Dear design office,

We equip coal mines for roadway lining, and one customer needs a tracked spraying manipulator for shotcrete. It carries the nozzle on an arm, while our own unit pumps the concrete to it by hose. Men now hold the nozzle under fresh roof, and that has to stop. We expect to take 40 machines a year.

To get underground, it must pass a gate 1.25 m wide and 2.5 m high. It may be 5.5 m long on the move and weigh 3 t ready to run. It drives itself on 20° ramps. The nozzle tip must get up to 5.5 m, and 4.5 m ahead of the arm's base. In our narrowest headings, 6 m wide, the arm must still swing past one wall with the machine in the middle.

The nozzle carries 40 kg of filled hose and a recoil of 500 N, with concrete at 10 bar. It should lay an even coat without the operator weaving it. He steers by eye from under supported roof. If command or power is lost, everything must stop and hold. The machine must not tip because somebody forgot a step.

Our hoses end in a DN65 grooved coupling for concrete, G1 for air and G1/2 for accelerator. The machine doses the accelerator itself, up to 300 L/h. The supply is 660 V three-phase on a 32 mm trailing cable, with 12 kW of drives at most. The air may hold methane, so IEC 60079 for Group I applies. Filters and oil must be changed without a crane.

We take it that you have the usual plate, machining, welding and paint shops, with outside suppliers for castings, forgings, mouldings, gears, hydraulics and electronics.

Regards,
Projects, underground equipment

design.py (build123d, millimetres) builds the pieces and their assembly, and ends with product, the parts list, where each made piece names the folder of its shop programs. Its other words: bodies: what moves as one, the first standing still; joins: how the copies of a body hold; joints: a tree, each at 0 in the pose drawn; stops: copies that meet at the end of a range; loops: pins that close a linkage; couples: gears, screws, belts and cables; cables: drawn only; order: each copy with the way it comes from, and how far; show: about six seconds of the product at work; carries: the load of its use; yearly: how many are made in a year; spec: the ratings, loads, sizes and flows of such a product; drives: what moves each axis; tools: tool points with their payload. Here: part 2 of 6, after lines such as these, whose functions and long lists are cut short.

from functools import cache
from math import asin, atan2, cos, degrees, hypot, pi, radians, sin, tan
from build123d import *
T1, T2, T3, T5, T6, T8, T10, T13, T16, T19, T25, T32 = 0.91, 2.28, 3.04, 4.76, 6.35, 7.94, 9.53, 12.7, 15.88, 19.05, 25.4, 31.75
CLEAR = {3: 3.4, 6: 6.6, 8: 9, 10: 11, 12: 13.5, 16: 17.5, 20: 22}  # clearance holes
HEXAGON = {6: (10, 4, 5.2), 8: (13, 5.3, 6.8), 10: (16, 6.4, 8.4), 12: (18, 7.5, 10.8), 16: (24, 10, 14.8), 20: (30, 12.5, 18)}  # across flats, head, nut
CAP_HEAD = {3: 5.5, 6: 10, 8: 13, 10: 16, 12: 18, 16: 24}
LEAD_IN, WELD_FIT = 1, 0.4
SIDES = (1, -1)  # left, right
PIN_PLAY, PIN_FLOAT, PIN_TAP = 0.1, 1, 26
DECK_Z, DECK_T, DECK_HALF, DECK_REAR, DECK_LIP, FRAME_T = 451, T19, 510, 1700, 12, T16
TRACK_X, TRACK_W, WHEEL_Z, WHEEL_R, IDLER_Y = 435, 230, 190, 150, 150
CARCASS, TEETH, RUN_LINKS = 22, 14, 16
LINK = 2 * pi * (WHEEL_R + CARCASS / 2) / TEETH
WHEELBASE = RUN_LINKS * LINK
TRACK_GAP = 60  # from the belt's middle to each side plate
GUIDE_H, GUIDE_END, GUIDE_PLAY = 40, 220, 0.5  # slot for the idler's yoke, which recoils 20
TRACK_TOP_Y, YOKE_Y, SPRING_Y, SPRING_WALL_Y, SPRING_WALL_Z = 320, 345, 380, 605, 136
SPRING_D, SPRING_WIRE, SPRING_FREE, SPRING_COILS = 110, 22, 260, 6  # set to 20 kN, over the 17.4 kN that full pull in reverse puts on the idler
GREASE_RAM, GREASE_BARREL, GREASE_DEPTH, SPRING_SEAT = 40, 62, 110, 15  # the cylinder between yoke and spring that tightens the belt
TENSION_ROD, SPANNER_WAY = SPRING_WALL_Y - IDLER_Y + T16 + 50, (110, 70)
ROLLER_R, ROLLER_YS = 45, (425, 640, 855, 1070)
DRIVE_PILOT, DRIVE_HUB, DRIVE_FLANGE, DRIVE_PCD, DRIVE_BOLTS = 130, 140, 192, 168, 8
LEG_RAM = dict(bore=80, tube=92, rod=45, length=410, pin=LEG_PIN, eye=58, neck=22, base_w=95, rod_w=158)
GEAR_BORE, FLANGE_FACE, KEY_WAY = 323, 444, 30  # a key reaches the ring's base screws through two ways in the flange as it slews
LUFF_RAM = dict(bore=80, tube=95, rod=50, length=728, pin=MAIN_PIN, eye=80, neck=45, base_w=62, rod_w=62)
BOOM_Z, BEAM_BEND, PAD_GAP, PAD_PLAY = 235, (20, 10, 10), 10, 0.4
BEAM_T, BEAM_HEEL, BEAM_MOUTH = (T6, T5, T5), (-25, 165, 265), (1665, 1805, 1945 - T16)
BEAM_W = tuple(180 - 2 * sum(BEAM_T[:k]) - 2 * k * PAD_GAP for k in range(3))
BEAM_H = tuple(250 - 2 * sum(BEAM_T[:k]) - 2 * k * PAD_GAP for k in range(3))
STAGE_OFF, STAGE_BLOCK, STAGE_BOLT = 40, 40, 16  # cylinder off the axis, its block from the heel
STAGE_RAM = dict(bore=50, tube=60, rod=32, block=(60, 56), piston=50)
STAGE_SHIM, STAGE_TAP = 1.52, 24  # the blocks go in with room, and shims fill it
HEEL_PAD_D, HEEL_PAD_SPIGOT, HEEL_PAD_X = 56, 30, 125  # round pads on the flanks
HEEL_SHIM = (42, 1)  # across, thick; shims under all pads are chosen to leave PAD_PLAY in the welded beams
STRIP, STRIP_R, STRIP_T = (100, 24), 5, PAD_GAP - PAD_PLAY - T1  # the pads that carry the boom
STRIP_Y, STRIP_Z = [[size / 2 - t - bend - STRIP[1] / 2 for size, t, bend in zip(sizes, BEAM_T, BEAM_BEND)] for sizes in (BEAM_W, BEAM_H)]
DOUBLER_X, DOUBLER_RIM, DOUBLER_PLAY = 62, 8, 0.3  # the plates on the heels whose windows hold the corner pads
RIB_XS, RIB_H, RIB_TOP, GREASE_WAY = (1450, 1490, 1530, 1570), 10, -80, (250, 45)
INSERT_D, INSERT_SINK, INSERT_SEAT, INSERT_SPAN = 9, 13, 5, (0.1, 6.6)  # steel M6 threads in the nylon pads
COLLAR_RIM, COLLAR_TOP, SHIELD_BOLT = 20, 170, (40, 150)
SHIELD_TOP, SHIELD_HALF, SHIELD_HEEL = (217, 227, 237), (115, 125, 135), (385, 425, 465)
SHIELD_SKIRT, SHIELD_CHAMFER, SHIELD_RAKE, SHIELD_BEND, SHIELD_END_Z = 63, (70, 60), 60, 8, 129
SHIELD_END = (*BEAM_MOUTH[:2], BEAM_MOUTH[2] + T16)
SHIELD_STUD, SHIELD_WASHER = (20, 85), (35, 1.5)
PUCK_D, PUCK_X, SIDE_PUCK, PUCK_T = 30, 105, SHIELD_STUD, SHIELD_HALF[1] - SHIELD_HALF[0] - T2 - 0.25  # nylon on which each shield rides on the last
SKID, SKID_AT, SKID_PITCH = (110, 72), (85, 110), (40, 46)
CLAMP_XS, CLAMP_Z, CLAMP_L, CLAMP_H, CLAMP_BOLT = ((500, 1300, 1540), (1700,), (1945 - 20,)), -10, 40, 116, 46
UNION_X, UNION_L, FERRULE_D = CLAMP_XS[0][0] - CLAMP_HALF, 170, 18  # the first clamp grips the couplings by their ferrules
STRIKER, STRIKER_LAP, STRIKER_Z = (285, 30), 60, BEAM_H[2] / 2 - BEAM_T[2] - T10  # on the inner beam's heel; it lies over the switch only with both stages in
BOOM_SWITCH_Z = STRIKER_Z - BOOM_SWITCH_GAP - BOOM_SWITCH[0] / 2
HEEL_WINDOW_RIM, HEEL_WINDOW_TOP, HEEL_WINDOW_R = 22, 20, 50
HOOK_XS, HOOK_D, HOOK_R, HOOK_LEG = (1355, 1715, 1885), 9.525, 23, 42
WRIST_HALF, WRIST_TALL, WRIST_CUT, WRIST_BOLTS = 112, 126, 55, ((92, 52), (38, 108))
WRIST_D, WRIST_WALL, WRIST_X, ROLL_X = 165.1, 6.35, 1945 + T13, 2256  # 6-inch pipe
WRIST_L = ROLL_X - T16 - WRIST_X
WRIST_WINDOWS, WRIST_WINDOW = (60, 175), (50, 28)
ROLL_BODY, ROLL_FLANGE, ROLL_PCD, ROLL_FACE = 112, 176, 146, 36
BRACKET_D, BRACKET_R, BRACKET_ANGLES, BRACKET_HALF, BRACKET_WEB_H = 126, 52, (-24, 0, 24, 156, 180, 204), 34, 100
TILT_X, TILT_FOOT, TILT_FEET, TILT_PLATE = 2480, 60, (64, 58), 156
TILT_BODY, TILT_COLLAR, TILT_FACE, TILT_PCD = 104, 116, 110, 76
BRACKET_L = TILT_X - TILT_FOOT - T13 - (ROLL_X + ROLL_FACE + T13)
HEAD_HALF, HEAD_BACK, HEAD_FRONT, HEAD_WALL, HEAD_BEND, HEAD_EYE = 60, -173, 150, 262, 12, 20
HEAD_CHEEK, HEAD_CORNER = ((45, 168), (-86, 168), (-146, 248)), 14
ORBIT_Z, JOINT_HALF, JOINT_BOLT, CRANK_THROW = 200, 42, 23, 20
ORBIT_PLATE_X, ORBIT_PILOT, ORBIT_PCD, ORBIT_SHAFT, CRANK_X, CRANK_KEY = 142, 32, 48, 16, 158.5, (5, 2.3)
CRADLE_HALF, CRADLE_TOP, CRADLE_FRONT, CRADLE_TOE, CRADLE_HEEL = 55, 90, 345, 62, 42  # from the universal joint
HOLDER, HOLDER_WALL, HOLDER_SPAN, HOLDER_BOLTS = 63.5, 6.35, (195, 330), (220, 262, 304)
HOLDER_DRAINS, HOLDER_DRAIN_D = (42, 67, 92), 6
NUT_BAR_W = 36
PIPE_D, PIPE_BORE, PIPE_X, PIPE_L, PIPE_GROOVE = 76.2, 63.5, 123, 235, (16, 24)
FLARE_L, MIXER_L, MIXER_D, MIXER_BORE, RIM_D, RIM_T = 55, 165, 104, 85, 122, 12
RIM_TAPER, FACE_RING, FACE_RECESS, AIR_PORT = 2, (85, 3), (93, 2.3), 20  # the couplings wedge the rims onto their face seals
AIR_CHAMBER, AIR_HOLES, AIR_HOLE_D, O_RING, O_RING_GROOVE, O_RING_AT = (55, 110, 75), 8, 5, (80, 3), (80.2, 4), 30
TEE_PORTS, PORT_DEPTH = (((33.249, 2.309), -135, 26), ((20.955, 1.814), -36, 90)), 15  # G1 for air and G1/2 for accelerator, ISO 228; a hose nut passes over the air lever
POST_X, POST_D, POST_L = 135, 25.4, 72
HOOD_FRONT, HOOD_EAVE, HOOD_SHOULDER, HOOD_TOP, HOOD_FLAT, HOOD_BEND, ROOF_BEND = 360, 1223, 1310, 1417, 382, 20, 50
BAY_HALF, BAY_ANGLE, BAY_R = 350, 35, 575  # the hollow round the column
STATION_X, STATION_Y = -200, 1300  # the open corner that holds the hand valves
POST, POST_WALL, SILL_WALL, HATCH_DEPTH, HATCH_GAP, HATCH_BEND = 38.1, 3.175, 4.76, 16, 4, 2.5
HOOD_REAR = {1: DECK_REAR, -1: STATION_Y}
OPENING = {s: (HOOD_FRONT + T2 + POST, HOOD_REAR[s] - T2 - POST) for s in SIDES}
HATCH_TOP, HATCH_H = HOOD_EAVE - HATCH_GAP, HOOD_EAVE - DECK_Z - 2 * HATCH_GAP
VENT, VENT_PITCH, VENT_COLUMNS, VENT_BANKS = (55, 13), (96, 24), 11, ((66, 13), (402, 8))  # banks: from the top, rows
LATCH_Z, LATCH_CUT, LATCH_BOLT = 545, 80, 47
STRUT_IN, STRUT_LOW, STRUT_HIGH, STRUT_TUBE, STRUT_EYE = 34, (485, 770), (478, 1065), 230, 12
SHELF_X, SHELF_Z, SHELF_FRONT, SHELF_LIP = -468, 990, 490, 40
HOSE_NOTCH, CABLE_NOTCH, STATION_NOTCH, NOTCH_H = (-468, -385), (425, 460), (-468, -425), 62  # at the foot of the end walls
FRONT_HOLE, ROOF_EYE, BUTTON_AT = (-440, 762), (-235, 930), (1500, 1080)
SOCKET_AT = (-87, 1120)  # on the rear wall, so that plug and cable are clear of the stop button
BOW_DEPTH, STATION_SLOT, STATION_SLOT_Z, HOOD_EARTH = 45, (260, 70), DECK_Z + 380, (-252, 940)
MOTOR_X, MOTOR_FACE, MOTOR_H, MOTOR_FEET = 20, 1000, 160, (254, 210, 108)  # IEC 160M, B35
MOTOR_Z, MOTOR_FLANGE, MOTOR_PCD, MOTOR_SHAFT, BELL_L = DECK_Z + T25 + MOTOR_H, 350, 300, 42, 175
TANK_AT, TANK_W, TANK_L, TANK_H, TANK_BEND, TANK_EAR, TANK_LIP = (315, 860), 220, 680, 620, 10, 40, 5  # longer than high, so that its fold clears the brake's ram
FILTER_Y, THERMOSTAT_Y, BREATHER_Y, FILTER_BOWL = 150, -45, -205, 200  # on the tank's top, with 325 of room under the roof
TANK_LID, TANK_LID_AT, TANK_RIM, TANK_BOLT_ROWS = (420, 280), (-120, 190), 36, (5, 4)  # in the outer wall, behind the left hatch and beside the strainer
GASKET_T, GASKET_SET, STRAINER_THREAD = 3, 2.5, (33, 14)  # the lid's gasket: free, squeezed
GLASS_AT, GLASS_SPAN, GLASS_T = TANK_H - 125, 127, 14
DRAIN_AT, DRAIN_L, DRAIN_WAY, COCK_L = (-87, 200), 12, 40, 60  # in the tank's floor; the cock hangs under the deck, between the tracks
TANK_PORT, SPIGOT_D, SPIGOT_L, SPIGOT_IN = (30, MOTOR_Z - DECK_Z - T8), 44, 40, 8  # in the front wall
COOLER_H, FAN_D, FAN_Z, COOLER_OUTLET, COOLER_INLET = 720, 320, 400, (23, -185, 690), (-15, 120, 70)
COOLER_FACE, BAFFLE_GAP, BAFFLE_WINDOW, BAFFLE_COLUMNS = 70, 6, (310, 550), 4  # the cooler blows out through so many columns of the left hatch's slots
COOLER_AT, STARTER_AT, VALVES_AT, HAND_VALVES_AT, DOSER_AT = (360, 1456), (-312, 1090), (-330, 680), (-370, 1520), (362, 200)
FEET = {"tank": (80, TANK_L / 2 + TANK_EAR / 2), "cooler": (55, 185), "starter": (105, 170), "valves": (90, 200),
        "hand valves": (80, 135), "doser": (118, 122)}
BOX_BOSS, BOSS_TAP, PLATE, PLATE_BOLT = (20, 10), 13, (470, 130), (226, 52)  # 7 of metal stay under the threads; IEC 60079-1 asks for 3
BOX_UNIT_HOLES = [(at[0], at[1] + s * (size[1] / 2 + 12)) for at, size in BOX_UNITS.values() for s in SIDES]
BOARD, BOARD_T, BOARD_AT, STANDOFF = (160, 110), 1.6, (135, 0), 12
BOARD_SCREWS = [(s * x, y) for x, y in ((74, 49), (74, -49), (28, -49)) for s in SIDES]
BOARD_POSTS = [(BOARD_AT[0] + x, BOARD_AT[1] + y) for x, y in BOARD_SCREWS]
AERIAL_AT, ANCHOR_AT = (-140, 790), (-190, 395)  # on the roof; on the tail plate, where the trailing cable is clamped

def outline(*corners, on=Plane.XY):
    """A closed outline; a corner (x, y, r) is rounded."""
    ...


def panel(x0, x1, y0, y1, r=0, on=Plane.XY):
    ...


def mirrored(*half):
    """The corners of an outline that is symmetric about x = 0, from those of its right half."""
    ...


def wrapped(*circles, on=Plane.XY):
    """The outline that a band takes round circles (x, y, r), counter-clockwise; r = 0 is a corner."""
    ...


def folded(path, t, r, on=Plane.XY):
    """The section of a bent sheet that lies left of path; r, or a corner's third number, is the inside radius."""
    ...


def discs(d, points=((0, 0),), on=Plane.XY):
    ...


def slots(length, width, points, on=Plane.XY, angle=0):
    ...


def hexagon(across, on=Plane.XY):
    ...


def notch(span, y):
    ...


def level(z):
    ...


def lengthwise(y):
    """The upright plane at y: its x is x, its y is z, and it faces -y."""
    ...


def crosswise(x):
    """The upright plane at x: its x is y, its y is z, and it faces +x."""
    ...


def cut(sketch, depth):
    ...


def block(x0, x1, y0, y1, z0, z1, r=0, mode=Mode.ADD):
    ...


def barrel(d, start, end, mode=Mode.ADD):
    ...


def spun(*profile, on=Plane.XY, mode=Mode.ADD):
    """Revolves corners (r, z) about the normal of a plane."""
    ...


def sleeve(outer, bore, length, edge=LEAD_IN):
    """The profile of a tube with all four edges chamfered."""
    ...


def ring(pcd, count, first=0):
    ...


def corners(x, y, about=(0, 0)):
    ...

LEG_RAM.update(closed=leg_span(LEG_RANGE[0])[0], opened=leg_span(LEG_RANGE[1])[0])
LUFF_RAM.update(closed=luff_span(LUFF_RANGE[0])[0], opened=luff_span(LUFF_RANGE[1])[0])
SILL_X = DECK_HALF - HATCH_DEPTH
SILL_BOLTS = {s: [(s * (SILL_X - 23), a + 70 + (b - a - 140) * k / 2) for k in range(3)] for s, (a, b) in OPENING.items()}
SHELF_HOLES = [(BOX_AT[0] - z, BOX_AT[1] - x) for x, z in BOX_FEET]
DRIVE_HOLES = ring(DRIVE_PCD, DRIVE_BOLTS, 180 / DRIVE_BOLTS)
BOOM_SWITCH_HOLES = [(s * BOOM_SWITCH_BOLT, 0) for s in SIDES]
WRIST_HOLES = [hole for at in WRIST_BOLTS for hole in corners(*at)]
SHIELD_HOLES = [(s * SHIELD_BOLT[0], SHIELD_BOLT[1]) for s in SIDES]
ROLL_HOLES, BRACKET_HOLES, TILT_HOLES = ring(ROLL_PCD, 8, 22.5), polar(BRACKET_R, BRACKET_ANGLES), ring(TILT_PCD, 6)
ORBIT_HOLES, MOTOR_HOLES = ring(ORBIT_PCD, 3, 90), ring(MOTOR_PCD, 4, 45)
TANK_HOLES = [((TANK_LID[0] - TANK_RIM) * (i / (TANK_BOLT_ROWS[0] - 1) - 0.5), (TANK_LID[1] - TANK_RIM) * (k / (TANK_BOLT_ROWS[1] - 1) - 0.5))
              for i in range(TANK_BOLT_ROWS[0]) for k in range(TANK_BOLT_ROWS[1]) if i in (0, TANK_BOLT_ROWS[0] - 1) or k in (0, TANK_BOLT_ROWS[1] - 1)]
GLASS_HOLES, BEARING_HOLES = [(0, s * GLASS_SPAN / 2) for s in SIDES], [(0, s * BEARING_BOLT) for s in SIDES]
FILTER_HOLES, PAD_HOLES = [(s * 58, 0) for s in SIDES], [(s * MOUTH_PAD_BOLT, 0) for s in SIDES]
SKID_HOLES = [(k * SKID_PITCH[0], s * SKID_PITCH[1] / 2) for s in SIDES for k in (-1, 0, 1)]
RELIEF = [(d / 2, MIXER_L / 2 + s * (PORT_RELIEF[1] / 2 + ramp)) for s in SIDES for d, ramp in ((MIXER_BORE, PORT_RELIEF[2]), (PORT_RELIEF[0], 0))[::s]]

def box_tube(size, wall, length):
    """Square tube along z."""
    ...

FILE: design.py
@cache
def make_heel_plate():
    x, z = BEAM_W[0] / 2, BEAM_H[0] / 2
    with BuildPart() as plate:
        extrude(panel(-x, x, -z, z, BEAM_BEND[0] + T6), amount=T6)
        cut(panel(HEEL_WINDOW_RIM - x, x - HEEL_WINDOW_RIM, HEEL_WINDOW_RIM - z, HEEL_WINDOW_TOP, HEEL_WINDOW_R), T6)
        cut(discs(CLEAR[6], [(y, BOOM_SWITCH_Z) for y, _ in BOOM_SWITCH_HOLES]), T6)
    return plate.part


@cache
def make_striker():
    length, half = STRIKER[0], STRIKER[1] / 2
    with BuildPart() as bar:
        extrude(panel(STRIKER_LAP - length, STRIKER_LAP, -half, half, 4), amount=T10)
    return bar.part


def collar(k):
    """The ring round the mouth of beam k; its crown carries that beam's shield."""
    x, z = (BEAM_W[k] + WELD_FIT) / 2, (BEAM_H[k] + WELD_FIT) / 2
    wide = BEAM_W[k] / 2 + COLLAR_RIM
    extrude(outline(*mirrored((wide, -z - COLLAR_RIM, BEAM_BEND[k] + COLLAR_RIM), (wide, COLLAR_TOP - 30, 10), (wide - 32, COLLAR_TOP, 10))), amount=T19)
    cut(panel(-x, x, -z, z, BEAM_BEND[k] + BEAM_T[k]), T19)
    cut(discs(8, SHIELD_HOLES), T19)


@cache
def make_outer_collar():
    with BuildPart() as ring_plate:
        collar(0)
    return ring_plate.part


@cache
def make_middle_collar():
    with BuildPart() as ring_plate:
        collar(1)
    return ring_plate.part


def wrist_outline(top):
    return outline(*mirrored((WRIST_HALF - WRIST_CUT, -WRIST_TALL, 25), (WRIST_HALF, WRIST_CUT - WRIST_TALL, 25),
                             (WRIST_HALF, top - WRIST_CUT, 25), (WRIST_HALF - WRIST_CUT, top, 25)))


@cache
def make_inner_flange():
    with BuildPart() as flange:
        extrude(wrist_outline(COLLAR_TOP), amount=T16)
        cut(discs(80), T16)
        cut(discs(12, WRIST_HOLES), T16)
        cut(discs(8, SHIELD_HOLES), T16)
    return flange.part


@cache
def make_heel_pad():  # its spigot sits loose in one beam, and the next beam keeps it there
    r, spigot, t, deep = HEEL_PAD_D / 2, (HEEL_PAD_SPIGOT - 0.3) / 2, PAD_GAP - PAD_PLAY - HEEL_SHIM[1], 5.5
    with BuildPart() as pad:
        spun((0, -deep), (spigot - LEAD_IN, -deep), (spigot, LEAD_IN - deep), (spigot, 0), (r, 0), (r, t - 2), (r - 2, t), (0, t))
    return pad.part


def strip(y=0, grow=0):
    x, half = STRIP[0] / 2 + grow, STRIP[1] / 2 + grow
    return panel(-x, x, y - half, y + half, STRIP_R + grow)


def insert_holes(points):
    cut(discs(INSERT_D, points), PAD_GAP)
    cut(discs(INSERT_SINK, points, level(INSERT_SEAT)), PAD_GAP)


@cache
def make_mouth_pad():
    with BuildPart() as pad:
        extrude(strip(), amount=STRIP_T)
        insert_holes(PAD_HOLES)
    return pad.part


@cache
def make_corner_pad():
    with BuildPart() as pad:
        extrude(strip(), amount=STRIP_T)
    return pad.part


@cache
def make_pad_shim():
    with BuildPart() as shim:
        extrude(strip(), amount=T1)
        cut(discs(CLEAR[6], PAD_HOLES), T1)
    return shim.part


def doubler(k):
    x, y = STRIP[0] / 2 + DOUBLER_RIM, STRIP_Y[k] + STRIP[1] / 2 + DOUBLER_RIM
    extrude(panel(-x, x, -y, y, STRIP_R + DOUBLER_RIM), amount=T5)
    for s in SIDES:
        cut(strip(s * STRIP_Y[k], DOUBLER_PLAY), T5)


@cache
def make_middle_doubler():
    with BuildPart() as plate:
        doubler(1)
    return plate.part


@cache
def make_inner_doubler():
    with BuildPart() as plate:
        doubler(2)
    return plate.part


@cache
def make_mouth_rib():
    x, z, r = (BEAM_W[0] + WELD_FIT) / 2, BEAM_H[0] / 2, BEAM_BEND[0] + BEAM_T[0]
    with BuildPart() as rib:
        extrude(outline(*mirrored((x + RIB_H, -z - RIB_H, r + RIB_H), (x + RIB_H, RIB_TOP - 12), (x + 4, RIB_TOP))), amount=T6)
        cut(panel(-x, x, -z, z, r), T6)
    return rib.part


@cache
def make_stage_shim():
    x, y = STAGE_RAM["block"][0] / 2, STAGE_RAM["block"][1] / 2
    with BuildPart() as shim:
        extrude(panel(-x, x, -y, y, 4), amount=STAGE_SHIM)
        cut(discs(CLEAR[12], [(s * STAGE_BOLT, 0) for s in SIDES]), STAGE_SHIM)
    return shim.part


def shield_path(k):
    top, half, (dy, dz) = SHIELD_TOP[k], SHIELD_HALF[k], SHIELD_CHAMFER
    return mirrored((half, SHIELD_SKIRT), (half, top - dz), (half - dy, top))


def shield(k):
    """The roof over beam k, along x from its raked heel."""
    top, half, (dy, dz) = SHIELD_TOP[k], SHIELD_HALF[k], SHIELD_CHAMFER
    slope, width = atan2(dz, dy), hypot(dy, dz)
    low, high = [(SHIELD_BEND + T2) * tan(bend / 2) for bend in (pi / 2 - slope, slope)]
    extrude(folded(shield_path(k), T2, SHIELD_BEND, Plane.YZ), amount=SHIELD_END[k] + T3 - SHIELD_HEEL[k])
    block(0, SHIELD_RAKE, dy - half, half - dy, top - 2 * T2, top, mode=Mode.SUBTRACT)
    for s in SIDES:
        face = Plane((0, s * half, top - dz), x_dir=(1, 0, 0), z_dir=(0, sin(slope), s * cos(slope)))
        rake = outline((0, -low), (SHIELD_RAKE, high - width), (SHIELD_RAKE, -width - 10), (0, -width - 10), on=face)
        extrude(rake, amount=10, both=True, mode=Mode.SUBTRACT)
    if k:
        cut(discs(CLEAR[6], [(PUCK_X, 0)]), top)
    skirt_holes = [SHIELD_STUD], [SIDE_PUCK], [Vector(SKID_AT) + hole for hole in SKID_HOLES]
    cut(discs(CLEAR[6 if k else 8], skirt_holes[k], lengthwise(half)), 2 * half)


def shield_end(k):
    top, half, (dy, dz) = SHIELD_TOP[k] - T2, SHIELD_HALF[k] - T2, SHIELD_CHAMFER
    slope = atan2(dz, dy)
    shoulder, flat = top + T2 - dz - T2 * tan(pi / 4 - slope / 2), half + T2 - dy - T2 * tan(slope / 2)
    extrude(outline(*mirrored((half, SHIELD_END_Z), (half, shoulder, SHIELD_BEND), (flat, top, SHIELD_BEND))), amount=T3)
    cut(discs(CLEAR[8], SHIELD_HOLES), T3)


@cache
def make_outer_shield():
    with BuildPart() as roof:
        shield(0)
    return roof.part


@cache
def make_middle_shield():
    with BuildPart() as roof:
        shield(1)
    return roof.part


@cache
def make_inner_shield():
    with BuildPart() as roof:
        shield(2)
    return roof.part


@cache
def make_outer_shield_end():
    with BuildPart() as end:
        shield_end(0)
    return end.part


@cache
def make_middle_shield_end():
    with BuildPart() as end:
        shield_end(1)
    return end.part


@cache
def make_inner_shield_end():
    with BuildPart() as end:
        shield_end(2)
    return end.part


@cache
def make_shield_stud():
    with BuildPart() as stud:
        spun(*sleeve(22, 8, SHIELD_HALF[0] - T2 - BEAM_W[0] / 2, LEAD_IN / 2))
    return stud.part


@cache
def make_shield_puck():
    r, length, edge = PUCK_D / 2, PUCK_T, LEAD_IN / 2
    with BuildPart() as puck:
        spun((INSERT_D / 2, 0), (r - edge, 0), (r, edge), (r, length - edge), (r - edge, length), (INSERT_SINK / 2 + edge, length), (INSERT_SINK / 2, length - edge),
             (INSERT_SINK / 2, INSERT_SEAT), (INSERT_D / 2, INSERT_SEAT))
    return puck.part


@cache
def make_shield_skid():
    x, y = SKID[0] / 2, SKID[1] / 2
    with BuildPart() as skid:
        extrude(panel(-x, x, -y, y, 8), amount=PUCK_T)
        insert_holes(SKID_HOLES)
    return skid.part


@cache
def make_clamp_pad():
    with BuildPart() as pad:
        extrude(panel(-CLAMP_L / 2, CLAMP_L / 2, -CLAMP_H / 2, CLAMP_H / 2, 5), amount=T10)
        cut(discs(8, [(0, s * CLAMP_BOLT) for s in SIDES]), T10)
    return pad.part


@cache
def make_hose_hook():
    with BuildPart() as hook:
        with BuildLine(Plane.XZ):
            Line((-HOOK_R, 0), (-HOOK_R, -HOOK_LEG))
            ThreePointArc((-HOOK_R, -HOOK_LEG), (0, -HOOK_LEG - HOOK_R), (HOOK_R, -HOOK_LEG))
            Line((HOOK_R, -HOOK_LEG), (HOOK_R, 0))
        sweep(discs(HOOK_D, [(-HOOK_R, 0)]))
    return hook.part


# ---- Wrist ----
@cache
def make_wrist_flange():
    with BuildPart() as flange:
        extrude(wrist_outline(WRIST_TALL), amount=T13)
        cut(discs(ROLL_BODY + 8), T13)
        cut(discs(CLEAR[12], WRIST_HOLES), T13)
    return flange.part


@cache
def make_wrist_tube():
    with BuildPart() as tube:
        extrude(discs(WRIST_D), amount=WRIST_L)
        cut(discs(WRIST_D - 2 * WRIST_WALL), WRIST_L)
        cut(slots(*WRIST_WINDOW, [(0, z) for z in WRIST_WINDOWS], crosswise(-WRIST_D), 90), 2 * WRIST_D)
    return tube.part


@cache
def make_wrist_ring():
    with BuildPart() as nose:
        extrude(discs(ROLL_FLANGE), amount=T16)
        cut(discs(ROLL_BODY + 0.5), T16)
        cut(discs(10, ROLL_HOLES), T16)
    return nose.part


@cache
def make_bracket_flange():
    with BuildPart() as flange:
        extrude(discs(BRACKET_D + 6), amount=T13)
        cut(discs(40.5), T13)
        cut(discs(CLEAR[10], BRACKET_HOLES), T13)
    return flange.part


@cache
def make_bracket_web():
    with BuildPart() as web:
        extrude(outline((0, -BRACKET_WEB_H / 2), (BRACKET_L, -BRACKET_WEB_H / 2 - 8), (BRACKET_L, BRACKET_WEB_H / 2 + 8), (0, BRACKET_WEB_H / 2)), amount=T10)
    return web.part


@cache
def make_bracket_plate():
    half = TILT_PLATE / 2
    with BuildPart() as plate:
        extrude(panel(-half, half, -half, half, 12), amount=T13)
        cut(discs(10, corners(*TILT_FEET)), T13)
        cut(discs(CLEAR[10], BRACKET_HOLES), T13)  # the key reaches the flange's screws through these
    return plate.part


# ---- Spray head ----
@cache
def make_head_base():
    with BuildPart() as base:
        extrude(folded(((HEAD_BACK, HEAD_WALL), (HEAD_BACK, TILT_FACE), (HEAD_FRONT, TILT_FACE)), T8, HEAD_BEND, lengthwise(HEAD_HALF)), amount=2 * HEAD_HALF)
        fillet(base.edges().filter_by(Axis.X).group_by(Axis.Z)[-1], HEAD_CORNER)
        cut(discs(CLEAR[10], TILT_HOLES), ORBIT_Z)
        cut(discs(30.5), ORBIT_Z)
        cut(discs(CLEAR[8], corners(JOINT_BOLT, JOINT_BOLT, (0, ORBIT_Z)), crosswise(HEAD_BACK)), T8)
        cut(discs(HEAD_EYE, [(0, ORBIT_Z)], crosswise(HEAD_BACK)), T8)
    return base.part


@cache
def make_head_cheek():
    front, knee, top = HEAD_CHEEK
    with BuildPart() as cheek:
        extrude(outline((HEAD_BACK, TILT_FACE, HEAD_BEND + T8), (front[0], TILT_FACE), (*front, 15), (*knee, 20), (*top, 6), (HEAD_BACK, top[1])), amount=T6)
        cut(slots(36, 18, [(HEAD_BACK + 34, knee[1] - 10)], angle=90), T6)
    return cheek.part


@cache
def make_orbit_plate():
    foot = TILT_FACE + T8 - ORBIT_Z
    with BuildPart() as plate:
        extrude(wrapped((10 - HEAD_HALF, foot, 0), (HEAD_HALF - 10, foot, 0), (0, 0, 42)), amount=T8)
        cut(discs(ORBIT_PILOT + 0.4), T8)
        cut(discs(CLEAR[6], ORBIT_HOLES), T8)
    return plate.part


@cache
def make_crank():
    with BuildPart() as crank:
        extrude(wrapped((0, 0, 20), (CRANK_THROW, 0, 14)), amount=T25)
        cut(discs(ORBIT_SHAFT), T25)
        block(-ORBIT_SHAFT / 2 - CRANK_KEY[1], 0, -CRANK_KEY[0] / 2, CRANK_KEY[0] / 2, 0, T25, mode=Mode.SUBTRACT)  # keyway to ISO 773
        cut(discs(12, [(CRANK_THROW, 0)]), T25)
        barrel(6, (-20, 0, T25 / 2), (-ORBIT_SHAFT / 2, 0, T25 / 2), Mode.SUBTRACT)
    return crank.part


@cache
def make_cradle():
    path = ((CRADLE_FRONT, -CRADLE_TOE), (CRADLE_FRONT, CRADLE_TOP), (JOINT_HALF, CRADLE_TOP), (JOINT_HALF, -CRADLE_HEEL))
    waist = CRADLE_TOP - 55
    with BuildPart() as cradle:
        extrude(folded(path, T8, HEAD_BEND, lengthwise(CRADLE_HALF)), amount=2 * CRADLE_HALF)
        extrude(outline(*mirrored((30, -CRADLE_TOE, 15), (CRADLE_HALF, -15, 40), (CRADLE_HALF, waist), (CRADLE_HALF, CRADLE_TOP)), on=crosswise(0)),
                amount=CRADLE_FRONT, mode=Mode.INTERSECT)
        cut(discs(CLEAR[8], corners(JOINT_BOLT, JOINT_BOLT), crosswise(JOINT_HALF)), T8)
        cut(discs(CLEAR[10], [(x, 0) for x in HOLDER_BOLTS]), CRADLE_TOP)
        cut(discs(36, on=crosswise(CRADLE_FRONT - T8)), T8)
        cut(discs(8, BEARING_HOLES, crosswise(CRADLE_FRONT - T8)), T8)
    return cradle.part


@cache
def make_nozzle_holder():
    with BuildPart() as holder:
        box_tube(HOLDER, HOLDER_WALL, HOLDER_SPAN[1] - HOLDER_SPAN[0])
        cut(discs(CLEAR[10], [(0, x - HOLDER_SPAN[0]) for x in HOLDER_BOLTS], lengthwise(0)), HOLDER)
        cut(discs(HOLDER_DRAIN_D, [(-6, z) for z in HOLDER_DRAINS], crosswise(-HOLDER / 2)), HOLDER)
    return holder.part


@cache
def make_nut_bar():  # gives the holder's bolts their thread
    with BuildPart() as bar:
        extrude(panel(*HOLDER_SPAN, -NUT_BAR_W / 2, NUT_BAR_W / 2), amount=T13)
        cut(discs(10, [(x, 0) for x in HOLDER_BOLTS]), T13)
    return bar.part


@cache
def make_inlet_pipe():
    r, bore, (near, far) = PIPE_D / 2, PIPE_BORE / 2, PIPE_GROOVE
    with BuildPart() as pipe:  # grooved end for a DN65 hose coupling
        spun((bore, 0), (r - LEAD_IN, 0), (r, LEAD_IN), (r, near), (r - 2, near), (r - 2, far), (r, far), (r, PIPE_L - 2), (r - 2, PIPE_L), (bore, PIPE_L))
    return pipe.part


@cache
def make_inlet_flare():
    r, bore = PIPE_D / 2, PIPE_BORE / 2
    with BuildPart() as flare:
        spun((bore, 0), (r - 2, 0), (r, 2), (r, 6), (MIXER_D / 2, FLARE_L - RIM_T - 13), (MIXER_D / 2, FLARE_L - RIM_T - RIM_TAPER),
             (RIM_D / 2, FLARE_L - RIM_T), (RIM_D / 2, FLARE_L), (bore, FLARE_L))
    return flare.part


@cache
def make_mixing_body():
    r, rim, bore, seal, deep = MIXER_D / 2, RIM_D / 2, MIXER_BORE / 2, FACE_RECESS[0] / 2, FACE_RECESS[1]
    end = (bore, deep + 3), (bore + LEAD_IN, deep), (seal, deep), (seal, 0), (rim, 0), (rim, RIM_T), (r, RIM_T + RIM_TAPER)
    with BuildPart() as body:
        spun(*end, *[(x, MIXER_L - z) for x, z in reversed(end)], *RELIEF)  # the relief lets the seals pass the ports
        barrel(AIR_PORT, (-r, 0, MIXER_L / 2), (r, 0, MIXER_L / 2), Mode.SUBTRACT)
    return body.part


@cache
def make_air_ring():
    start, end, root = AIR_CHAMBER
    r, length, seal, half = MIXER_BORE / 2 - 0.05, MIXER_L - 0.2, O_RING_GROOVE[0] / 2, O_RING_GROOVE[1] / 2
    with BuildPart() as liner:
        spun((PIPE_BORE / 2, 0), (r - LEAD_IN, 0), (r, LEAD_IN), (r, length - LEAD_IN), (r - LEAD_IN, length), (PIPE_BORE / 2, length))
        spun((root / 2, start), (r, start), (r, end), (root / 2, end), mode=Mode.SUBTRACT)
        for z in (O_RING_AT, MIXER_L - O_RING_AT):
            spun((seal, z - half), (r, z - half), (r, z + half), (seal, z + half), mode=Mode.SUBTRACT)
        for x, y in ring(MIXER_BORE, AIR_HOLES, 180 / AIR_HOLES):
            barrel(AIR_HOLE_D, (x, y, end - 12), (x / 2, y / 2, end - 12), Mode.SUBTRACT)
    return liner.part


@cache
def make_tee_post():
    r = POST_D / 2
    with BuildPart() as post:
        spun((0, 0), (r - 3, 0), (r, 3), (r, POST_L - LEAD_IN), (r - LEAD_IN, POST_L), (6, POST_L), (6, POST_L - PIN_TAP), (0, POST_L - PIN_TAP))
    return post.part


# ---- Hood ----
def roof_path():
    return mirrored((DECK_HALF, HOOD_EAVE), (DECK_HALF, HOOD_SHOULDER), (HOOD_FLAT, HOOD_TOP))


def bay_path():
    return ((-DECK_HALF, HOOD_FRONT), (-BAY_HALF, HOOD_FRONT, HOOD_BEND), (0, HOOD_FRONT + BAY_HALF * tan(radians(BAY_ANGLE)), BAY_R),
            (BAY_HALF, HOOD_FRONT, HOOD_BEND), (DECK_HALF, HOOD_FRONT))


def under_roof(inset):
    """The two corners of the roof's right half, so far inside it."""
    slope = atan2(HOOD_TOP - HOOD_SHOULDER, DECK_HALF - HOOD_FLAT)
    return (DECK_HALF - inset, HOOD_SHOULDER - inset * tan(pi / 4 - slope / 2), ROOF_BEND), (HOOD_FLAT - inset * tan(slope / 2), HOOD_TOP - inset, ROOF_BEND)


def trim_to_roof():
    """Leaves of an end wall what lies under the roof."""
    room = mirrored((DECK_HALF, DECK_Z), (DECK_HALF, HOOD_EAVE), (DECK_HALF - T2, HOOD_EAVE), *under_roof(T2))
    extrude(outline(*room, on=lengthwise(DECK_REAR)), amount=DECK_REAR, mode=Mode.INTERSECT)


@cache
def make_hood_front():
    with BuildPart() as wall:
        extrude(folded(bay_path(), T2, HOOD_BEND, level(DECK_Z)), amount=HOOD_TOP - DECK_Z)
        trim_to_roof()
        cut(discs(34, [FRONT_HOLE], lengthwise(HOOD_FRONT + T2)), T2)
        for span in (HOSE_NOTCH, CABLE_NOTCH):
            cut(notch(span, HOOD_FRONT + T2), T2)
    return wall.part


@cache
def make_hood_back():
    path = ((DECK_HALF, DECK_REAR), (STATION_X, DECK_REAR), (STATION_X, STATION_Y), (-DECK_HALF, STATION_Y))
    with BuildPart() as wall:
        extrude(folded(path, T2, HATCH_BEND, level(DECK_Z)), amount=HOOD_TOP - DECK_Z)
        trim_to_roof()
        cut(slots(260, 16, [(MOTOR_X + 30, MOTOR_Z - 120 + 32 * k) for k in range(9)], lengthwise(DECK_REAR)), T2)  # air for the motor's fan
        cut(discs(CLEAR[8], corners(45, 85, BUTTON_AT), crosswise(STATION_X)), T2)
        cut(discs(24, [BUTTON_AT], crosswise(STATION_X)), T2)
        cut(slots(*STATION_SLOT, [(HAND_VALVES_AT[1], STATION_SLOT_Z)], crosswise(STATION_X)), T2)
        cut(discs(CLEAR[8], corners(42, 42, SOCKET_AT), lengthwise(DECK_REAR)), T2)
        cut(discs(50, [SOCKET_AT], lengthwise(DECK_REAR)), T2)
        cut(notch(STATION_NOTCH, STATION_Y), T2)
    return wall.part


@cache
def make_hood_roof():
    with BuildPart() as roof:
        extrude(folded(roof_path(), T2, ROOF_BEND, lengthwise(DECK_REAR)), amount=DECK_REAR - HOOD_FRONT)
        (_, front), _, (_, apex, _), *_ = bay_path()
        cut(outline((-BAY_HALF - 20, front - 1), (BAY_HALF + 20, front - 1), (BAY_HALF + 20, front), (BAY_HALF, front, HOOD_BEND + T2), (0, apex, BAY_R),
                    (-BAY_HALF, front, HOOD_BEND + T2), (-BAY_HALF - 20, front)), HOOD_TOP)
        block(-DECK_HALF, STATION_X, STATION_Y, DECK_REAR, HOOD_EAVE, HOOD_TOP, mode=Mode.SUBTRACT)
        cut(discs(CLEAR[12], [ROOF_EYE, AERIAL_AT]), HOOD_TOP)
    return roof.part


@cache
def make_roof_bow():  # carries the hood on its lifting eye
    outer, inner = [mirrored((DECK_HALF - inset, HOOD_EAVE + POST), *under_roof(inset)) for inset in (T2, T2 + BOW_DEPTH)]
    with BuildPart() as bow:
        extrude(outline(*outer, *reversed(inner)), amount=T25)
        barrel(12, (ROOF_EYE[0], HOOD_TOP, T25 / 2), (ROOF_EYE[0], HOOD_SHOULDER, T25 / 2), Mode.SUBTRACT)
    return bow.part


@cache
def make_hood_post():
    with BuildPart() as post:
        box_tube(POST, POST_WALL, HOOD_EAVE - DECK_Z)
    return post.part


@cache
def make_left_rail():
    with BuildPart() as rail:
        box_tube(POST, POST_WALL, HOOD_REAR[1] - HOOD_FRONT - 2 * T2)
    return rail.part


@cache
def make_right_rail():
    with BuildPart() as rail:
        box_tube(POST, POST_WALL, HOOD_REAR[-1] - HOOD_FRONT - 2 * T2)
    return rail.part


def sill(side):
    """Angle along z; its upright leg is the hatch's stop."""
    start, end = OPENING[side]
    extrude(outline((0, 0), (POST, 0), (POST, SILL_WALL), (SILL_WALL, SILL_WALL), (SILL_WALL, POST), (0, POST)), amount=end - start)
    cut(discs(CLEAR[10], [(SILL_X - abs(x), y - start) for x, y in SILL_BOLTS[side]], lengthwise(SILL_WALL)), SILL_WALL)


@cache
def make_left_sill():
    with BuildPart() as angle:
        sill(1)
    return angle.part


@cache
def make_right_sill():
    with BuildPart() as angle:
        sill(-1)
    return angle.part


@cache
def make_shelf():
    inner = STATION_X - 8
    with BuildPart() as shelf:
        extrude(folded(((inner, -SHELF_LIP), (inner, T5), (SHELF_X + 8, T5)), T5, 6, lengthwise(STATION_Y - T2)), amount=STATION_Y - T2 - SHELF_FRONT)
        cut(discs(CLEAR[8], SHELF_HOLES), T5)
    return shelf.part

@cache
def make_cooler_baffle():  # keeps the oil cooler's warm air from going back to its fan
    x, edge = COOLER_AT[0] + COOLER_FACE + BAFFLE_GAP, HATCH_BEND + T2 + 1
    front, rear = sum(OPENING[1]) / 2 + (VENT_COLUMNS / 2 - BAFFLE_COLUMNS) * VENT_PITCH[0], DECK_REAR - T2
    foot, top, lip = DECK_Z + SILL_WALL, HOOD_EAVE + POST / 2, DECK_HALF - T2 - HATCH_GAP
    y, z, (wide, high) = COOLER_AT[1], DECK_Z + FAN_Z, BAFFLE_WINDOW
    with BuildPart() as baffle:
        extrude(folded(((x, rear), (x, front), (lip, front)), T2, HATCH_BEND, level(foot)), amount=top - edge - foot)
        extrude(folded(((DECK_HALF - T2 - POST, top), (x, top), (x, foot)), T2, HATCH_BEND, lengthwise(rear)), amount=rear - front - edge)
        cut(panel(SILL_X - SILL_WALL, lip, foot, DECK_Z + POST, on=lengthwise(front + T2)), T2)  # round the sill
        cut(panel(DECK_HALF - T2 - POST, lip, HATCH_TOP - 2 * HATCH_DEPTH, top, on=lengthwise(front + T2)), T2)  # round the rail and the hatch's swinging edge
        cut(panel(y - wide / 2, y + wide / 2, z - high / 2, z + high / 2, 10, crosswise(x)), T2)
    return baffle.part


def hatch(side):
    """A shallow tray that hangs from y = 0; its outer skin is z = 0 and its flanges point to -z."""
    half, edge = (OPENING[side][1] - OPENING[side][0]) / 2 - HATCH_GAP, HATCH_BEND + T2 + 1
    extrude(folded(((half, -HATCH_DEPTH), (half, 0), (-half, 0), (-half, -HATCH_DEPTH)), T2, HATCH_BEND, lengthwise(-edge)), amount=HATCH_H - 2 * edge)
    extrude(folded(((0, -HATCH_DEPTH), (0, 0), (-HATCH_H, 0), (-HATCH_H, -HATCH_DEPTH)), T2, HATCH_BEND, crosswise(edge - half)), amount=2 * (half - edge))
    latch = LATCH_Z - HATCH_TOP
    cut(panel(-LATCH_CUT / 2, LATCH_CUT / 2, latch - LATCH_CUT / 2, latch + LATCH_CUT / 2, 8), -T2)
    cut(discs(CLEAR[6], corners(LATCH_BOLT, LATCH_BOLT, (0, latch))), -T2)


@cache
def make_left_hatch():
    xs = [(k - (VENT_COLUMNS - 1) / 2) * VENT_PITCH[0] for k in range(VENT_COLUMNS)]
    ys = [-top - k * VENT_PITCH[1] for top, rows in VENT_BANKS for k in range(rows)]
    with BuildPart() as door:
        hatch(1)
        with Locations(*[(x, y) for x in xs for y in ys]):
            Box(*VENT, 4 * T2, mode=Mode.SUBTRACT)
    return door.part


@cache
def make_right_hatch():
    with BuildPart() as door:
        hatch(-1)
    return door.part


@cache
def make_strut_lug():
    reach = DECK_HALF - T2 - STRUT_HIGH[0]
    with BuildPart() as lug:
        extrude(wrapped((0, 0, 12), (reach, -22, 0), (reach, 22, 0)), amount=T13)
        cut(discs(8), T13)
    return lug.part


@cache
def make_strut_boss():
    with BuildPart() as boss:
        spun(*sleeve(15.875, 8, STRUT_IN - STRUT_EYE / 2, LEAD_IN / 2))
    return boss.part


# ---- Oil tank ----
@cache
def make_tank_shell():
    path = ((-TANK_L / 2, TANK_H), (-TANK_L / 2, 0), (TANK_L / 2, 0), (TANK_L / 2, TANK_H))
    with BuildPart() as shell:
        extrude(folded(path, T3, TANK_BEND, crosswise(T3 - TANK_W / 2)), amount=TANK_W - 2 * T3)
        cut(discs(SPIGOT_D + WELD_FIT, [TANK_PORT], lengthwise(-TANK_L / 2)), -T3)
        cut(discs(CLEAR[16], [DRAIN_AT]), T3)
    return shell.part


def tank_wall():
    extrude(outline(*mirrored((TANK_L / 2, 0, TANK_BEND + T3), (TANK_L / 2, TANK_H))), amount=T3)


def tank_mouth(t, at=(0, 0)):
    x, y = TANK_LID[0] / 2 - TANK_RIM, TANK_LID[1] / 2 - TANK_RIM
    cut(panel(at[0] - x, at[0] + x, at[1] - y, at[1] + y, 15), t)


@cache
def make_tank_outer_wall():
    with BuildPart() as wall:
        tank_wall()
        cut(discs(CLEAR[10], [(x, GLASS_AT + z) for x, z in GLASS_HOLES]), T3)  # level glass, 127 between its bolts
        tank_mouth(T3, TANK_LID_AT)
    return wall.part


@cache
def make_tank_inner_wall():
    with BuildPart() as wall:
        tank_wall()
    return wall.part


@cache
def make_tank_baffle():
    half = TANK_W / 2 - T3
    with BuildPart() as baffle:
        extrude(outline(*mirrored((half - 40, 0), (half, 40), (half, TANK_H - 200))), amount=T3)
    return baffle.part


@cache
def make_tank_top():
    x, y = TANK_W / 2 + TANK_LIP, TANK_L / 2 + TANK_LIP
    with BuildPart() as top:
        extrude(panel(-x, x, -y, y, 8), amount=T8)
        cut(discs(88, [(0, FILTER_Y)]), T8)
        cut(discs(8, [(x, FILTER_Y + y) for x, y in FILTER_HOLES]), T8)
        cut(discs(20, [(0, THERMOSTAT_Y), (0, BREATHER_Y)]), T8)
    return top.part


def lid_plate(t, hole):
    x, y = TANK_LID[0] / 2, TANK_LID[1] / 2
    extrude(panel(-x, x, -y, y, TANK_RIM / 2), amount=t)
    cut(discs(hole, TANK_HOLES), t)


@cache
def make_tank_rim():  # welded all round, inside and out; the wall closes its threads
    with BuildPart() as rim:
        lid_plate(T13, 8)
        tank_mouth(T13)
    return rim.part


@cache
def make_tank_gasket():
    with BuildPart() as gasket:
        lid_plate(GASKET_T, CLEAR[8])
        tank_mouth(GASKET_T)
    return gasket.part


@cache
def make_tank_lid():
    with BuildPart() as lid:
        lid_plate(T6, CLEAR[8])
    return lid.part


@cache
def make_tank_foot():
    x, y = FEET["tank"]
    with BuildPart() as foot:
        extrude(panel(-TANK_W / 2, TANK_W / 2, y - 90, y + TANK_EAR / 2, 10), amount=T8)
        cut(discs(CLEAR[12], [(s * x, y) for s in SIDES]), T8)
    return foot.part


@cache
def make_suction_spigot():  # M33 x 2 right through, for the strainer and the shut-off valve
    thread, r = STRAINER_THREAD[0] / 2, SPIGOT_D / 2
    with BuildPart() as spigot:
        spun((thread, 0), (r - LEAD_IN, 0), (r, LEAD_IN), (r, SPIGOT_L - LEAD_IN), (r - LEAD_IN, SPIGOT_L), (thread, SPIGOT_L))
    return spigot.part


@cache
def make_mounting_plate():  # carries everything in the control box, so that the box itself needs no holes for it
    x, y = PLATE[0] / 2, PLATE[1] / 2
    with BuildPart() as plate:
        extrude(panel(-x, x, -y, y, 6), amount=T5)
        cut(discs(CLEAR[6], corners(*PLATE_BOLT)), T5)
        cut(discs(6, BOX_UNIT_HOLES), T5)
        cut(discs(3, BOARD_POSTS), T5)
    return plate.part


@cache
def make_valve_board():
    x, y = BOARD[0] / 2, BOARD[1] / 2
    with BuildPart() as board:
        extrude(panel(-x, x, -y, y), amount=BOARD_T)
        cut(discs(3.2, BOARD_SCREWS), BOARD_T)
    return board.part


# ---- Standard parts ----
def shank(d, length):
    edge = min(0.6, 0.12 * d)
    spun((0, -length), (d / 2 - edge, -length), (d / 2, edge - length), (d / 2, 0), (0, 0))


def hex_head(across, height):
    corner = across / 2 / cos(pi / 6)
    edge = 0.8 * (corner - across / 2)
    extrude(hexagon(across), amount=height)
    spun((0, 0), (across / 2, 0), (corner + 0.1, edge), (corner + 0.1, height - edge), (across / 2, height), (0, height), mode=Mode.INTERSECT)


@cache
def make_bolt(d, length):
    with BuildPart() as bolt:
        hex_head(*HEXAGON[d][:2])
        shank(d, length)
    return bolt.part


@cache
def make_nut(d):
    with BuildPart() as nut:
        hex_head(HEXAGON[d][0], HEXAGON[d][2])
        cut(discs(d), d)
    return nut.part


@cache
def make_cap_screw(d, length):
    r = CAP_HEAD[d] / 2
    with BuildPart() as screw:
        spun((0, 0), (r, 0), (r, 0.9 * d), (r - 0.1 * d, d), (0, d))
        cut(hexagon(0.8 * d, level(0.45 * d)), d)
        shank(d, length)
    return screw.part


@cache
def make_button_screw(d, length):
    with BuildPart() as screw:
        spun((0, 0), (0.875 * d, 0), (0.875 * d, 0.08 * d), (0.7 * d, 0.34 * d), (0.36 * d, 0.55 * d), (0, 0.55 * d))
        cut(hexagon(0.6 * d, level(0.2 * d)), d)
        shank(d, length)
    return screw.part


@cache
def make_set_screw(d, length):
    with BuildPart() as screw:
        shank(d, length)
        cut(hexagon(d / 2), -0.55 * d)
    return screw.part


@cache
def make_shoulder_screw(shoulder, grip, d, length):
    """The shoulder stands on z = 0."""
    with BuildPart() as screw:
        spun((0, 0), (shoulder / 2, 0), (shoulder / 2, grip), (0.75 * shoulder, grip), (0.75 * shoulder, grip + 0.65 * shoulder), (0, grip + 0.65 * shoulder))
        cut(hexagon(shoulder / 2, level(grip + 0.25 * shoulder)), shoulder)
        shank(d, length)
    return screw.part


@cache
def make_standoff():
    with BuildPart() as post:
        extrude(hexagon(5.5), amount=STANDOFF)
        cut(discs(3, on=level(STANDOFF)), -8)
        shank(3, 6)
    return post.part


@cache
def make_lashing_ring():
    with BuildPart() as lashing:
        spun((0, 0), (13, 0), (13, 20), (10, 24), (0, 24))
        with Locations((0, -20, 14)):
            Torus(24, 6.5)
        shank(12, 15)
    return lashing.part


@cache
def make_eye_bolt():
    with BuildPart() as eye:  # DIN 580 M12
        spun((0, 0), (15, 0), (15, 5), (9, 11), (0, 11))
        with Locations(Pos(0, 0, 28) * Rot(90, 0, 0)):
            Torus(21, 6)
        shank(12, 20)
    return eye.part


@cache
def make_o_ring(bore, cord):
    with BuildPart() as seal:
        Torus((bore + cord) / 2, cord / 2)
    return seal.part


@cache
def make_flange_plug():
    r = KEY_WAY / 2
    with BuildPart() as plug:
        spun((0, -12), (r - 1, -12), (r + 0.3, -9), (r + 0.3, 0), (r + 4, 0), (r + 3, 2), (0, 2))
    return plug.part


@cache
def make_grommet():
    with BuildPart() as grommet:
        spun((12, -4), (16.5, -4), (18.5, 0), (17, 0), (17, T2), (21, T2), (21, T2 + 4), (12, T2 + 4))
    return grommet.part


def notch_outline(span, grow):
    x, top, r = (span[1] - span[0]) / 2 + grow, NOTCH_H + grow, 12 + grow
    return outline(*mirrored((x, 0), (x, top, r)))


def slot_outline(size, grow):
    return slots(size[0] + 2 * grow, size[1] + 2 * grow, [(0, 0)])


def round_outline(d, grow):
    return discs(d + 2 * grow)


@cache
def make_edge_trim(shape, size, wall):
    """Rubber lining of a hose way in a wall that lies on z = 0; its wide lip is outside."""
    with BuildPart() as trim:
        for grow, z, height in ((1.2, -2, 2), (0, 0, wall), (4, wall, 3)):
            extrude(Pos(0, 0, z) * shape(size, grow), amount=height, dir=(0, 0, 1))
        extrude(Pos(0, 0, -2) * shape(size, -3), amount=wall + 5, dir=(0, 0, 1), mode=Mode.SUBTRACT)
    return trim.part


@cache
def make_earth_stud():
    with BuildPart() as stud:
        spun((0, 0), (8, 0), (8, 8), (4, 8), (4, 22), (0, 22))
        barrel(16, (0, 0, 9.5), (0, 0, 10.5))  # toothed washer, over the lead's lug
        extrude(hexagon(HEXAGON[8][0], level(10.5)), amount=HEXAGON[8][2])
    return stud.part


def ports(points, on, across=19, length=20):
    """Hexagons that stand on a plane: the swivel nuts of hose ends, or the heads of a unit's own bolts."""
    with BuildSketch(on) as nuts:
        with Locations(*points):
            RegularPolygon(across / 2, 6, major_radius=False)
    extrude(nuts.sketch, amount=length)


def nipple_head(on):  # DIN 71412 A
    extrude(hexagon(7, on), amount=3)
    spun((0, 3), (2.4, 3), (2.4, 6), (3.25, 7.5), (2, 10), (0, 10), on=on)


@cache
def make_grease_nipple():
    with BuildPart() as nipple:
        nipple_head(Plane.XY)
        shank(6, 5.5)
    return nipple.part


def key(shaft, width, start, length, high):
    """A parallel key on the -x side of a shaft along z."""
    block(-shaft / 2 - high, 0, -width / 2, width / 2, start, start + length)


def keyed_bore(shaft, width, start, length, high):
    barrel(shaft, (0, 0, start), (0, 0, start + length), Mode.SUBTRACT)
    block(-shaft / 2 - high, 0, -width / 2, width / 2, start, start + length, mode=Mode.SUBTRACT)


# ---- Undercarriage units ----
def belt_places(shift, r):
    """A place at each link of the belt, at radius r; its x points outward."""
    places = []
    for k in range(2 * RUN_LINKS + TEETH):
        half, step = divmod(k + shift, RUN_LINKS + TEETH / 2)
        x, angle = min(step, RUN_LINKS) * LINK, 90 - max(step - RUN_LINKS, 0) * 360 / TEETH
        places.append(Pos(WHEELBASE * half, 0) * Rot(0, 0, 180 * half) * Pos(x, 0) * Rot(0, 0, angle) * Pos(r, 0))
    return places


@cache
def make_track_belt():
    outer, half = WHEEL_R + CARCASS, TRACK_W / 2
    with BuildPart() as belt:
        extrude(slots(WHEELBASE + 2 * outer, 2 * outer, [(WHEELBASE / 2, 0)]), amount=half, both=True)
        extrude(slots(WHEELBASE + 2 * WHEEL_R, 2 * WHEEL_R, [(WHEELBASE / 2, 0)]), amount=half, both=True, mode=Mode.SUBTRACT)
        with Locations(*belt_places(0.5, WHEEL_R + CARCASS / 2)):
            Box(2 * CARCASS, 44, T25 + 3, mode=Mode.SUBTRACT)
        for side, shift in zip(SIDES, (0.25, 0.75)):  # staggered tread bars
            with BuildSketch(level(side * 18)):
                with Locations(*belt_places(shift, 0)):
                    Polygon((outer - 3, -19), (WHEEL_Z, -11), (WHEEL_Z, 11), (outer - 3, 19), align=None)
            extrude(amount=side * (half - 18))
        with Locations(*[at * Pos(0, 0, side * 25) for at in belt_places(0, WHEEL_R - 8) for side in SIDES]):
            Box(22, 22, 16)  # guide horns of the steel cores
    return belt.part


@cache
def make_travel_motor():
    with BuildPart() as motor:
        spun((0, -135), (DRIVE_PILOT / 2 - 5, -135), (DRIVE_PILOT / 2, -130), (DRIVE_PILOT / 2, -TRACK_GAP), (DRIVE_FLANGE / 2, -TRACK_GAP), (DRIVE_FLANGE / 2, -45),
             (72, -45), (72, -30.5), (45, -30.5), (45, 40), (52, 40), (52, 55), (0, 55))
        block(-45, 45, -35, 35, -152, -135, 6)  # brake and counterbalance valve
        ports([(s * 22, 0) for s in SIDES], level(-152), 24, -20)
        ports([(0, s * 25) for s in SIDES], level(-152), 14, -20)  # case drain, in and out
        cut(discs(10, DRIVE_HOLES, level(-TRACK_GAP)), 15)
    return motor.part


@cache
def make_travel_hub():
    with BuildPart() as hub:
        spun((45.1, -30), (DRIVE_FLANGE / 2, -30), (DRIVE_FLANGE / 2, -T13), (DRIVE_HUB / 2, -T13), (DRIVE_HUB / 2, 78), (DRIVE_HUB / 2 - 6, 84), (58, 84), (58, 81),
             (0, 81), (0, 55.2), (52.2, 55.2), (52.2, 39.8), (45.1, 39.8))
        extrude(discs(16, ring(70, 2), level(81)), amount=4)  # oil plugs
        cut(discs(10, DRIVE_HOLES, level(-30)), 30 - T13)
    return hub.part


@cache
def make_idler_wheel():
    half = ((20.1, 45), (48, 45), (48, 16), (108, 10), (108, 35), (126, 35), (126, T13), (WHEEL_R, T13))
    with BuildPart() as wheel:
        spun(*half, *[(r, -z) for r, z in reversed(half)])
    return wheel.part


@cache
def make_idler_yoke():
    back, guide = YOKE_Y - IDLER_Y, GUIDE_H / 2 - GUIDE_PLAY
    with BuildPart() as yoke:
        extrude(panel(-35, back, GUIDE_PLAY - TRACK_GAP, TRACK_GAP - GUIDE_PLAY, 6, lengthwise(45)), amount=90)
        cut(panel(-40, WHEEL_R + 12, -45.3, 45.3, on=lengthwise(45)), 90)
        for side in SIDES:
            extrude(panel(-30, 50, -guide, guide, 4, level(side * (TRACK_GAP - 1))), amount=side * T13)
        barrel(40, (0, 0, -46), (0, 0, 46))
        barrel(GREASE_RAM, (back, 0, 0), (back + GREASE_DEPTH, 0, 0))
    return yoke.part


@cache
def make_track_tensioner():
    """Its rod holds the spring at its set length. Grease comes through the rod and pushes the yoke's ram out."""
    seat = SPRING_Y - IDLER_Y
    mouth = seat - SPRING_SEAT
    floor, bore, outer = mouth + GREASE_DEPTH, GREASE_RAM / 2 + 0.05, GREASE_BARREL / 2
    with BuildPart() as tensioner:
        spun((0, floor), (bore, floor), (bore, mouth), (SPRING_D / 2, mouth), (SPRING_D / 2, seat), (outer, seat), (outer, floor + 14), (outer - 4, floor + 18),
             (10, floor + 18), (10, TENSION_ROD), (0, TENSION_ROD), on=Plane.YZ)
        nipple_head(crosswise(TENSION_ROD))
    return tensioner.part


@cache
def make_recoil_spring():
    with BuildPart() as spring:
        extrude(discs(SPRING_D), amount=SPRING_WALL_Y - SPRING_Y)
        cut(discs(SPRING_D - 2 * SPRING_WIRE), SPRING_WALL_Y - SPRING_Y)
    return spring.part


@cache
def make_roller_shell():
    waist = ROLLER_R - 23  # clears the belt's horns
    half = ((15.1, 52), (ROLLER_R - 3, 52), (ROLLER_R, 49), (ROLLER_R, 38), (waist, 36), (waist, 15), (ROLLER_R, 13))
    with BuildPart() as shell:
        spun(*half, *[(r, -z) for r, z in reversed(half)])
    return shell.part


@cache
def make_roller_axle():
    half = ((0, TRACK_GAP - 20), (6, TRACK_GAP - 20), (6, TRACK_GAP), (22, TRACK_GAP), (22, 52.3), (15, 52.3))
    with BuildPart() as axle:
        spun(*half, *[(r, -z) for r, z in reversed(half)])
    return axle.part


# ---- Hydraulic cylinders: along z, pins along y ----
RAM_PORT, LEG_LOCK, LUFF_VALVE = 42, (75, 80), (190, 130)  # valves: from the base pin, long
RAM_VALVE_H, LEG_SWITCH_AT, LEG_SWITCH_GLAND = 34, 115, (34, 24)
END_SWITCH_AT, END_SWITCH_GLAND = (33, 45), (24, 0, -6)  # in the face of a leg cylinder's gland: radius, angle
# Both luff hoses leave by elbows on the right and lie close to the barrel: on the left it passes the doser's motor by 24
LUFF_PORTS, LUFF_ELBOW = [(LUFF_RAM["tube"] / 2 + 17, -58, LUFF_VALVE[0] + LUFF_VALVE[1] * k / 4) for k in (1, 3)], 40
# The leg hoses leave by 45 degree elbows, which lead them over the edge of the raised leg's side
LEG_PORTS = [(LEG_RAM["tube"] / 2 + RAM_VALVE_H / 2, RAM_PORT, LEG_LOCK[0] + LEG_LOCK[1] * k / 4) for k in (1, 3)]
LEG_ELBOW = dict(angle=45, swivel=30, tube=10, bend=15, stem=10, reach=45, ferrule=35)  # swivelled toward the base pin


def ram_room(ram):
    """Where the bore begins and ends, from the base pin."""
    return ram["eye"] / 2 + ram["neck"], ram["length"] - 55


def ram_eye(ram, width):
    barrel(ram["eye"], (0, -width / 2, 0), (0, width / 2, 0))
    barrel(ram["pin"], (0, -width / 2, 0), (0, width / 2, 0), Mode.SUBTRACT)


def ram_barrel(ram):
    (floor, gland), r, length, neck = ram_room(ram), ram["tube"] / 2, ram["length"], ram["rod"] / 2 + 0.05
    spun((0, ram["pin"] / 2), (22, ram["pin"] / 2), (24, floor - 14), (r - 4, floor - 12), (r, floor - 8), (r, length - 3), (r - 3, length), (neck, length),
         (neck, gland), (ram["bore"] / 2, gland), (ram["bore"] / 2, floor), (0, floor))
    ram_eye(ram, ram["base_w"])
    nipple_head(crosswise(ram["eye"] / 2 - 0.5))


def ram_rod(ram, greased_from):
    """From the rod's pin back to the piston, which meets the floor and the gland at the ends of the stroke."""
    (floor, gland), r, piston = ram_room(ram), ram["rod"] / 2, ram["bore"] / 2 - 0.05
    end, face = floor - ram["closed"], gland - ram["opened"]
    spun((0, end), (piston, end), (piston, face), (r, face), (r, -ram["pin"] / 2), (0, -ram["pin"] / 2))
    ram_eye(ram, ram["rod_w"])
    nipple_head(Plane((greased_from * (ram["eye"] / 2 - 0.5), 0, 0), z_dir=(greased_from, 0, 0)))


def ram_valve(ram, start, length):
    """The load-holding valve on the barrel's +x side, with its pipe to the rod end."""
    r, gland = ram["tube"] / 2, ram_room(ram)[1]
    block(r, r + RAM_VALVE_H, -30, 30, start, start + length, 3)
    for z in (start + length / 4, start + 3 * length / 4):
        extrude(hexagon(22, Plane((r + 17, 0, z), z_dir=(0, 1, 0))), amount=RAM_PORT, both=True)
    barrel(12, (r + 10, 0, start + length), (r + 10, 0, gland - 20))
    block(r, r + 20, -12, 12, gland - 30, gland - 5, 2)


@cache
def make_leg_barrel():
    with BuildPart() as tube:
        ram_barrel(LEG_RAM)
    return tube.part


@cache
def make_leg_rod():
    with BuildPart() as rod:
        ram_rod(LEG_RAM, -1)
    return rod.part


def gauge_port():
    """On top of a leg's lock, open to the piston side; x points to the base pin."""
    return Plane((LEG_RAM["tube"] / 2 + RAM_VALVE_H, 0, LEG_SWITCH_AT), x_dir=(0, 0, -1), z_dir=(1, 0, 0))


def leg_elbow(port):
    """At the corner of the elbow on a port of a leg's lock, with z along its hose."""
    return Plane(Pos(*port) * Pos(0, LEG_ELBOW["stem"], 0) * Rot(0, 90 + LEG_ELBOW["swivel"], 0) * Rot(LEG_ELBOW["angle"] - 90, 0, 0))


@cache
def make_leg_lock():
    with BuildPart() as valve:
        ram_valve(LEG_RAM, *LEG_LOCK)
        for port in LEG_PORTS:
            mouth = leg_elbow(port).offset(LEG_ELBOW["reach"])
            with BuildLine():
                FilletPolyline(port, leg_elbow(port).origin, mouth.origin, radius=LEG_ELBOW["bend"])
            sweep(discs(LEG_ELBOW["tube"], on=Plane(port, z_dir=(0, 1, 0))))
            extrude(discs(FERRULE_D, on=mouth), amount=-LEG_ELBOW["ferrule"])
        cut(discs(14, on=gauge_port()), -PORT_DEPTH)
    return valve.part


@cache
def make_leg_switch():
    reach, high = LEG_SWITCH_GLAND
    with BuildPart() as switch:
        extrude(hexagon(24), amount=10)
        spun((0, 10), (17, 10), (17, 36), (15, 38), (0, 38))
        barrel(16, (-reach, 0, high), (reach, 0, high))
        shank(14, 12)
    return switch.part


@cache
def make_leg_end_switch():  # the piston opens it over the last 4 of the stroke
    x, _, tip = END_SWITCH_GLAND
    with BuildPart() as switch:
        extrude(discs(16), amount=14)
        block(-9, x + 9, -10, 10, 14, 38, 4)
        barrel(12, (x, 0, 14), (x, 0, tip))
    return switch.part


@cache
def make_luff_barrel():
    with BuildPart() as tube:
        ram_barrel(LUFF_RAM)
    return tube.part


@cache
def make_luff_rod():
    with BuildPart() as rod:
        ram_rod(LUFF_RAM, 1)
    return rod.part


@cache
def make_luff_valve():
    with BuildPart() as valve:
        ram_valve(LUFF_RAM, *LUFF_VALVE)
        for x, y, z in LUFF_PORTS:
            barrel(16, (x, -RAM_PORT, z), (x, y, z))
            barrel(FERRULE_D, (x + 12, y, z), (x - LUFF_ELBOW, y, z))
    return valve.part


STAGE_PORTS, STAGE_STUB = (-48, -16, 16, 48), 165  # feed pipes bring the hoses' nuts out behind the heel plate


def block_half(k):
    return BEAM_W[k] / 2 - BEAM_T[k] - STAGE_SHIM
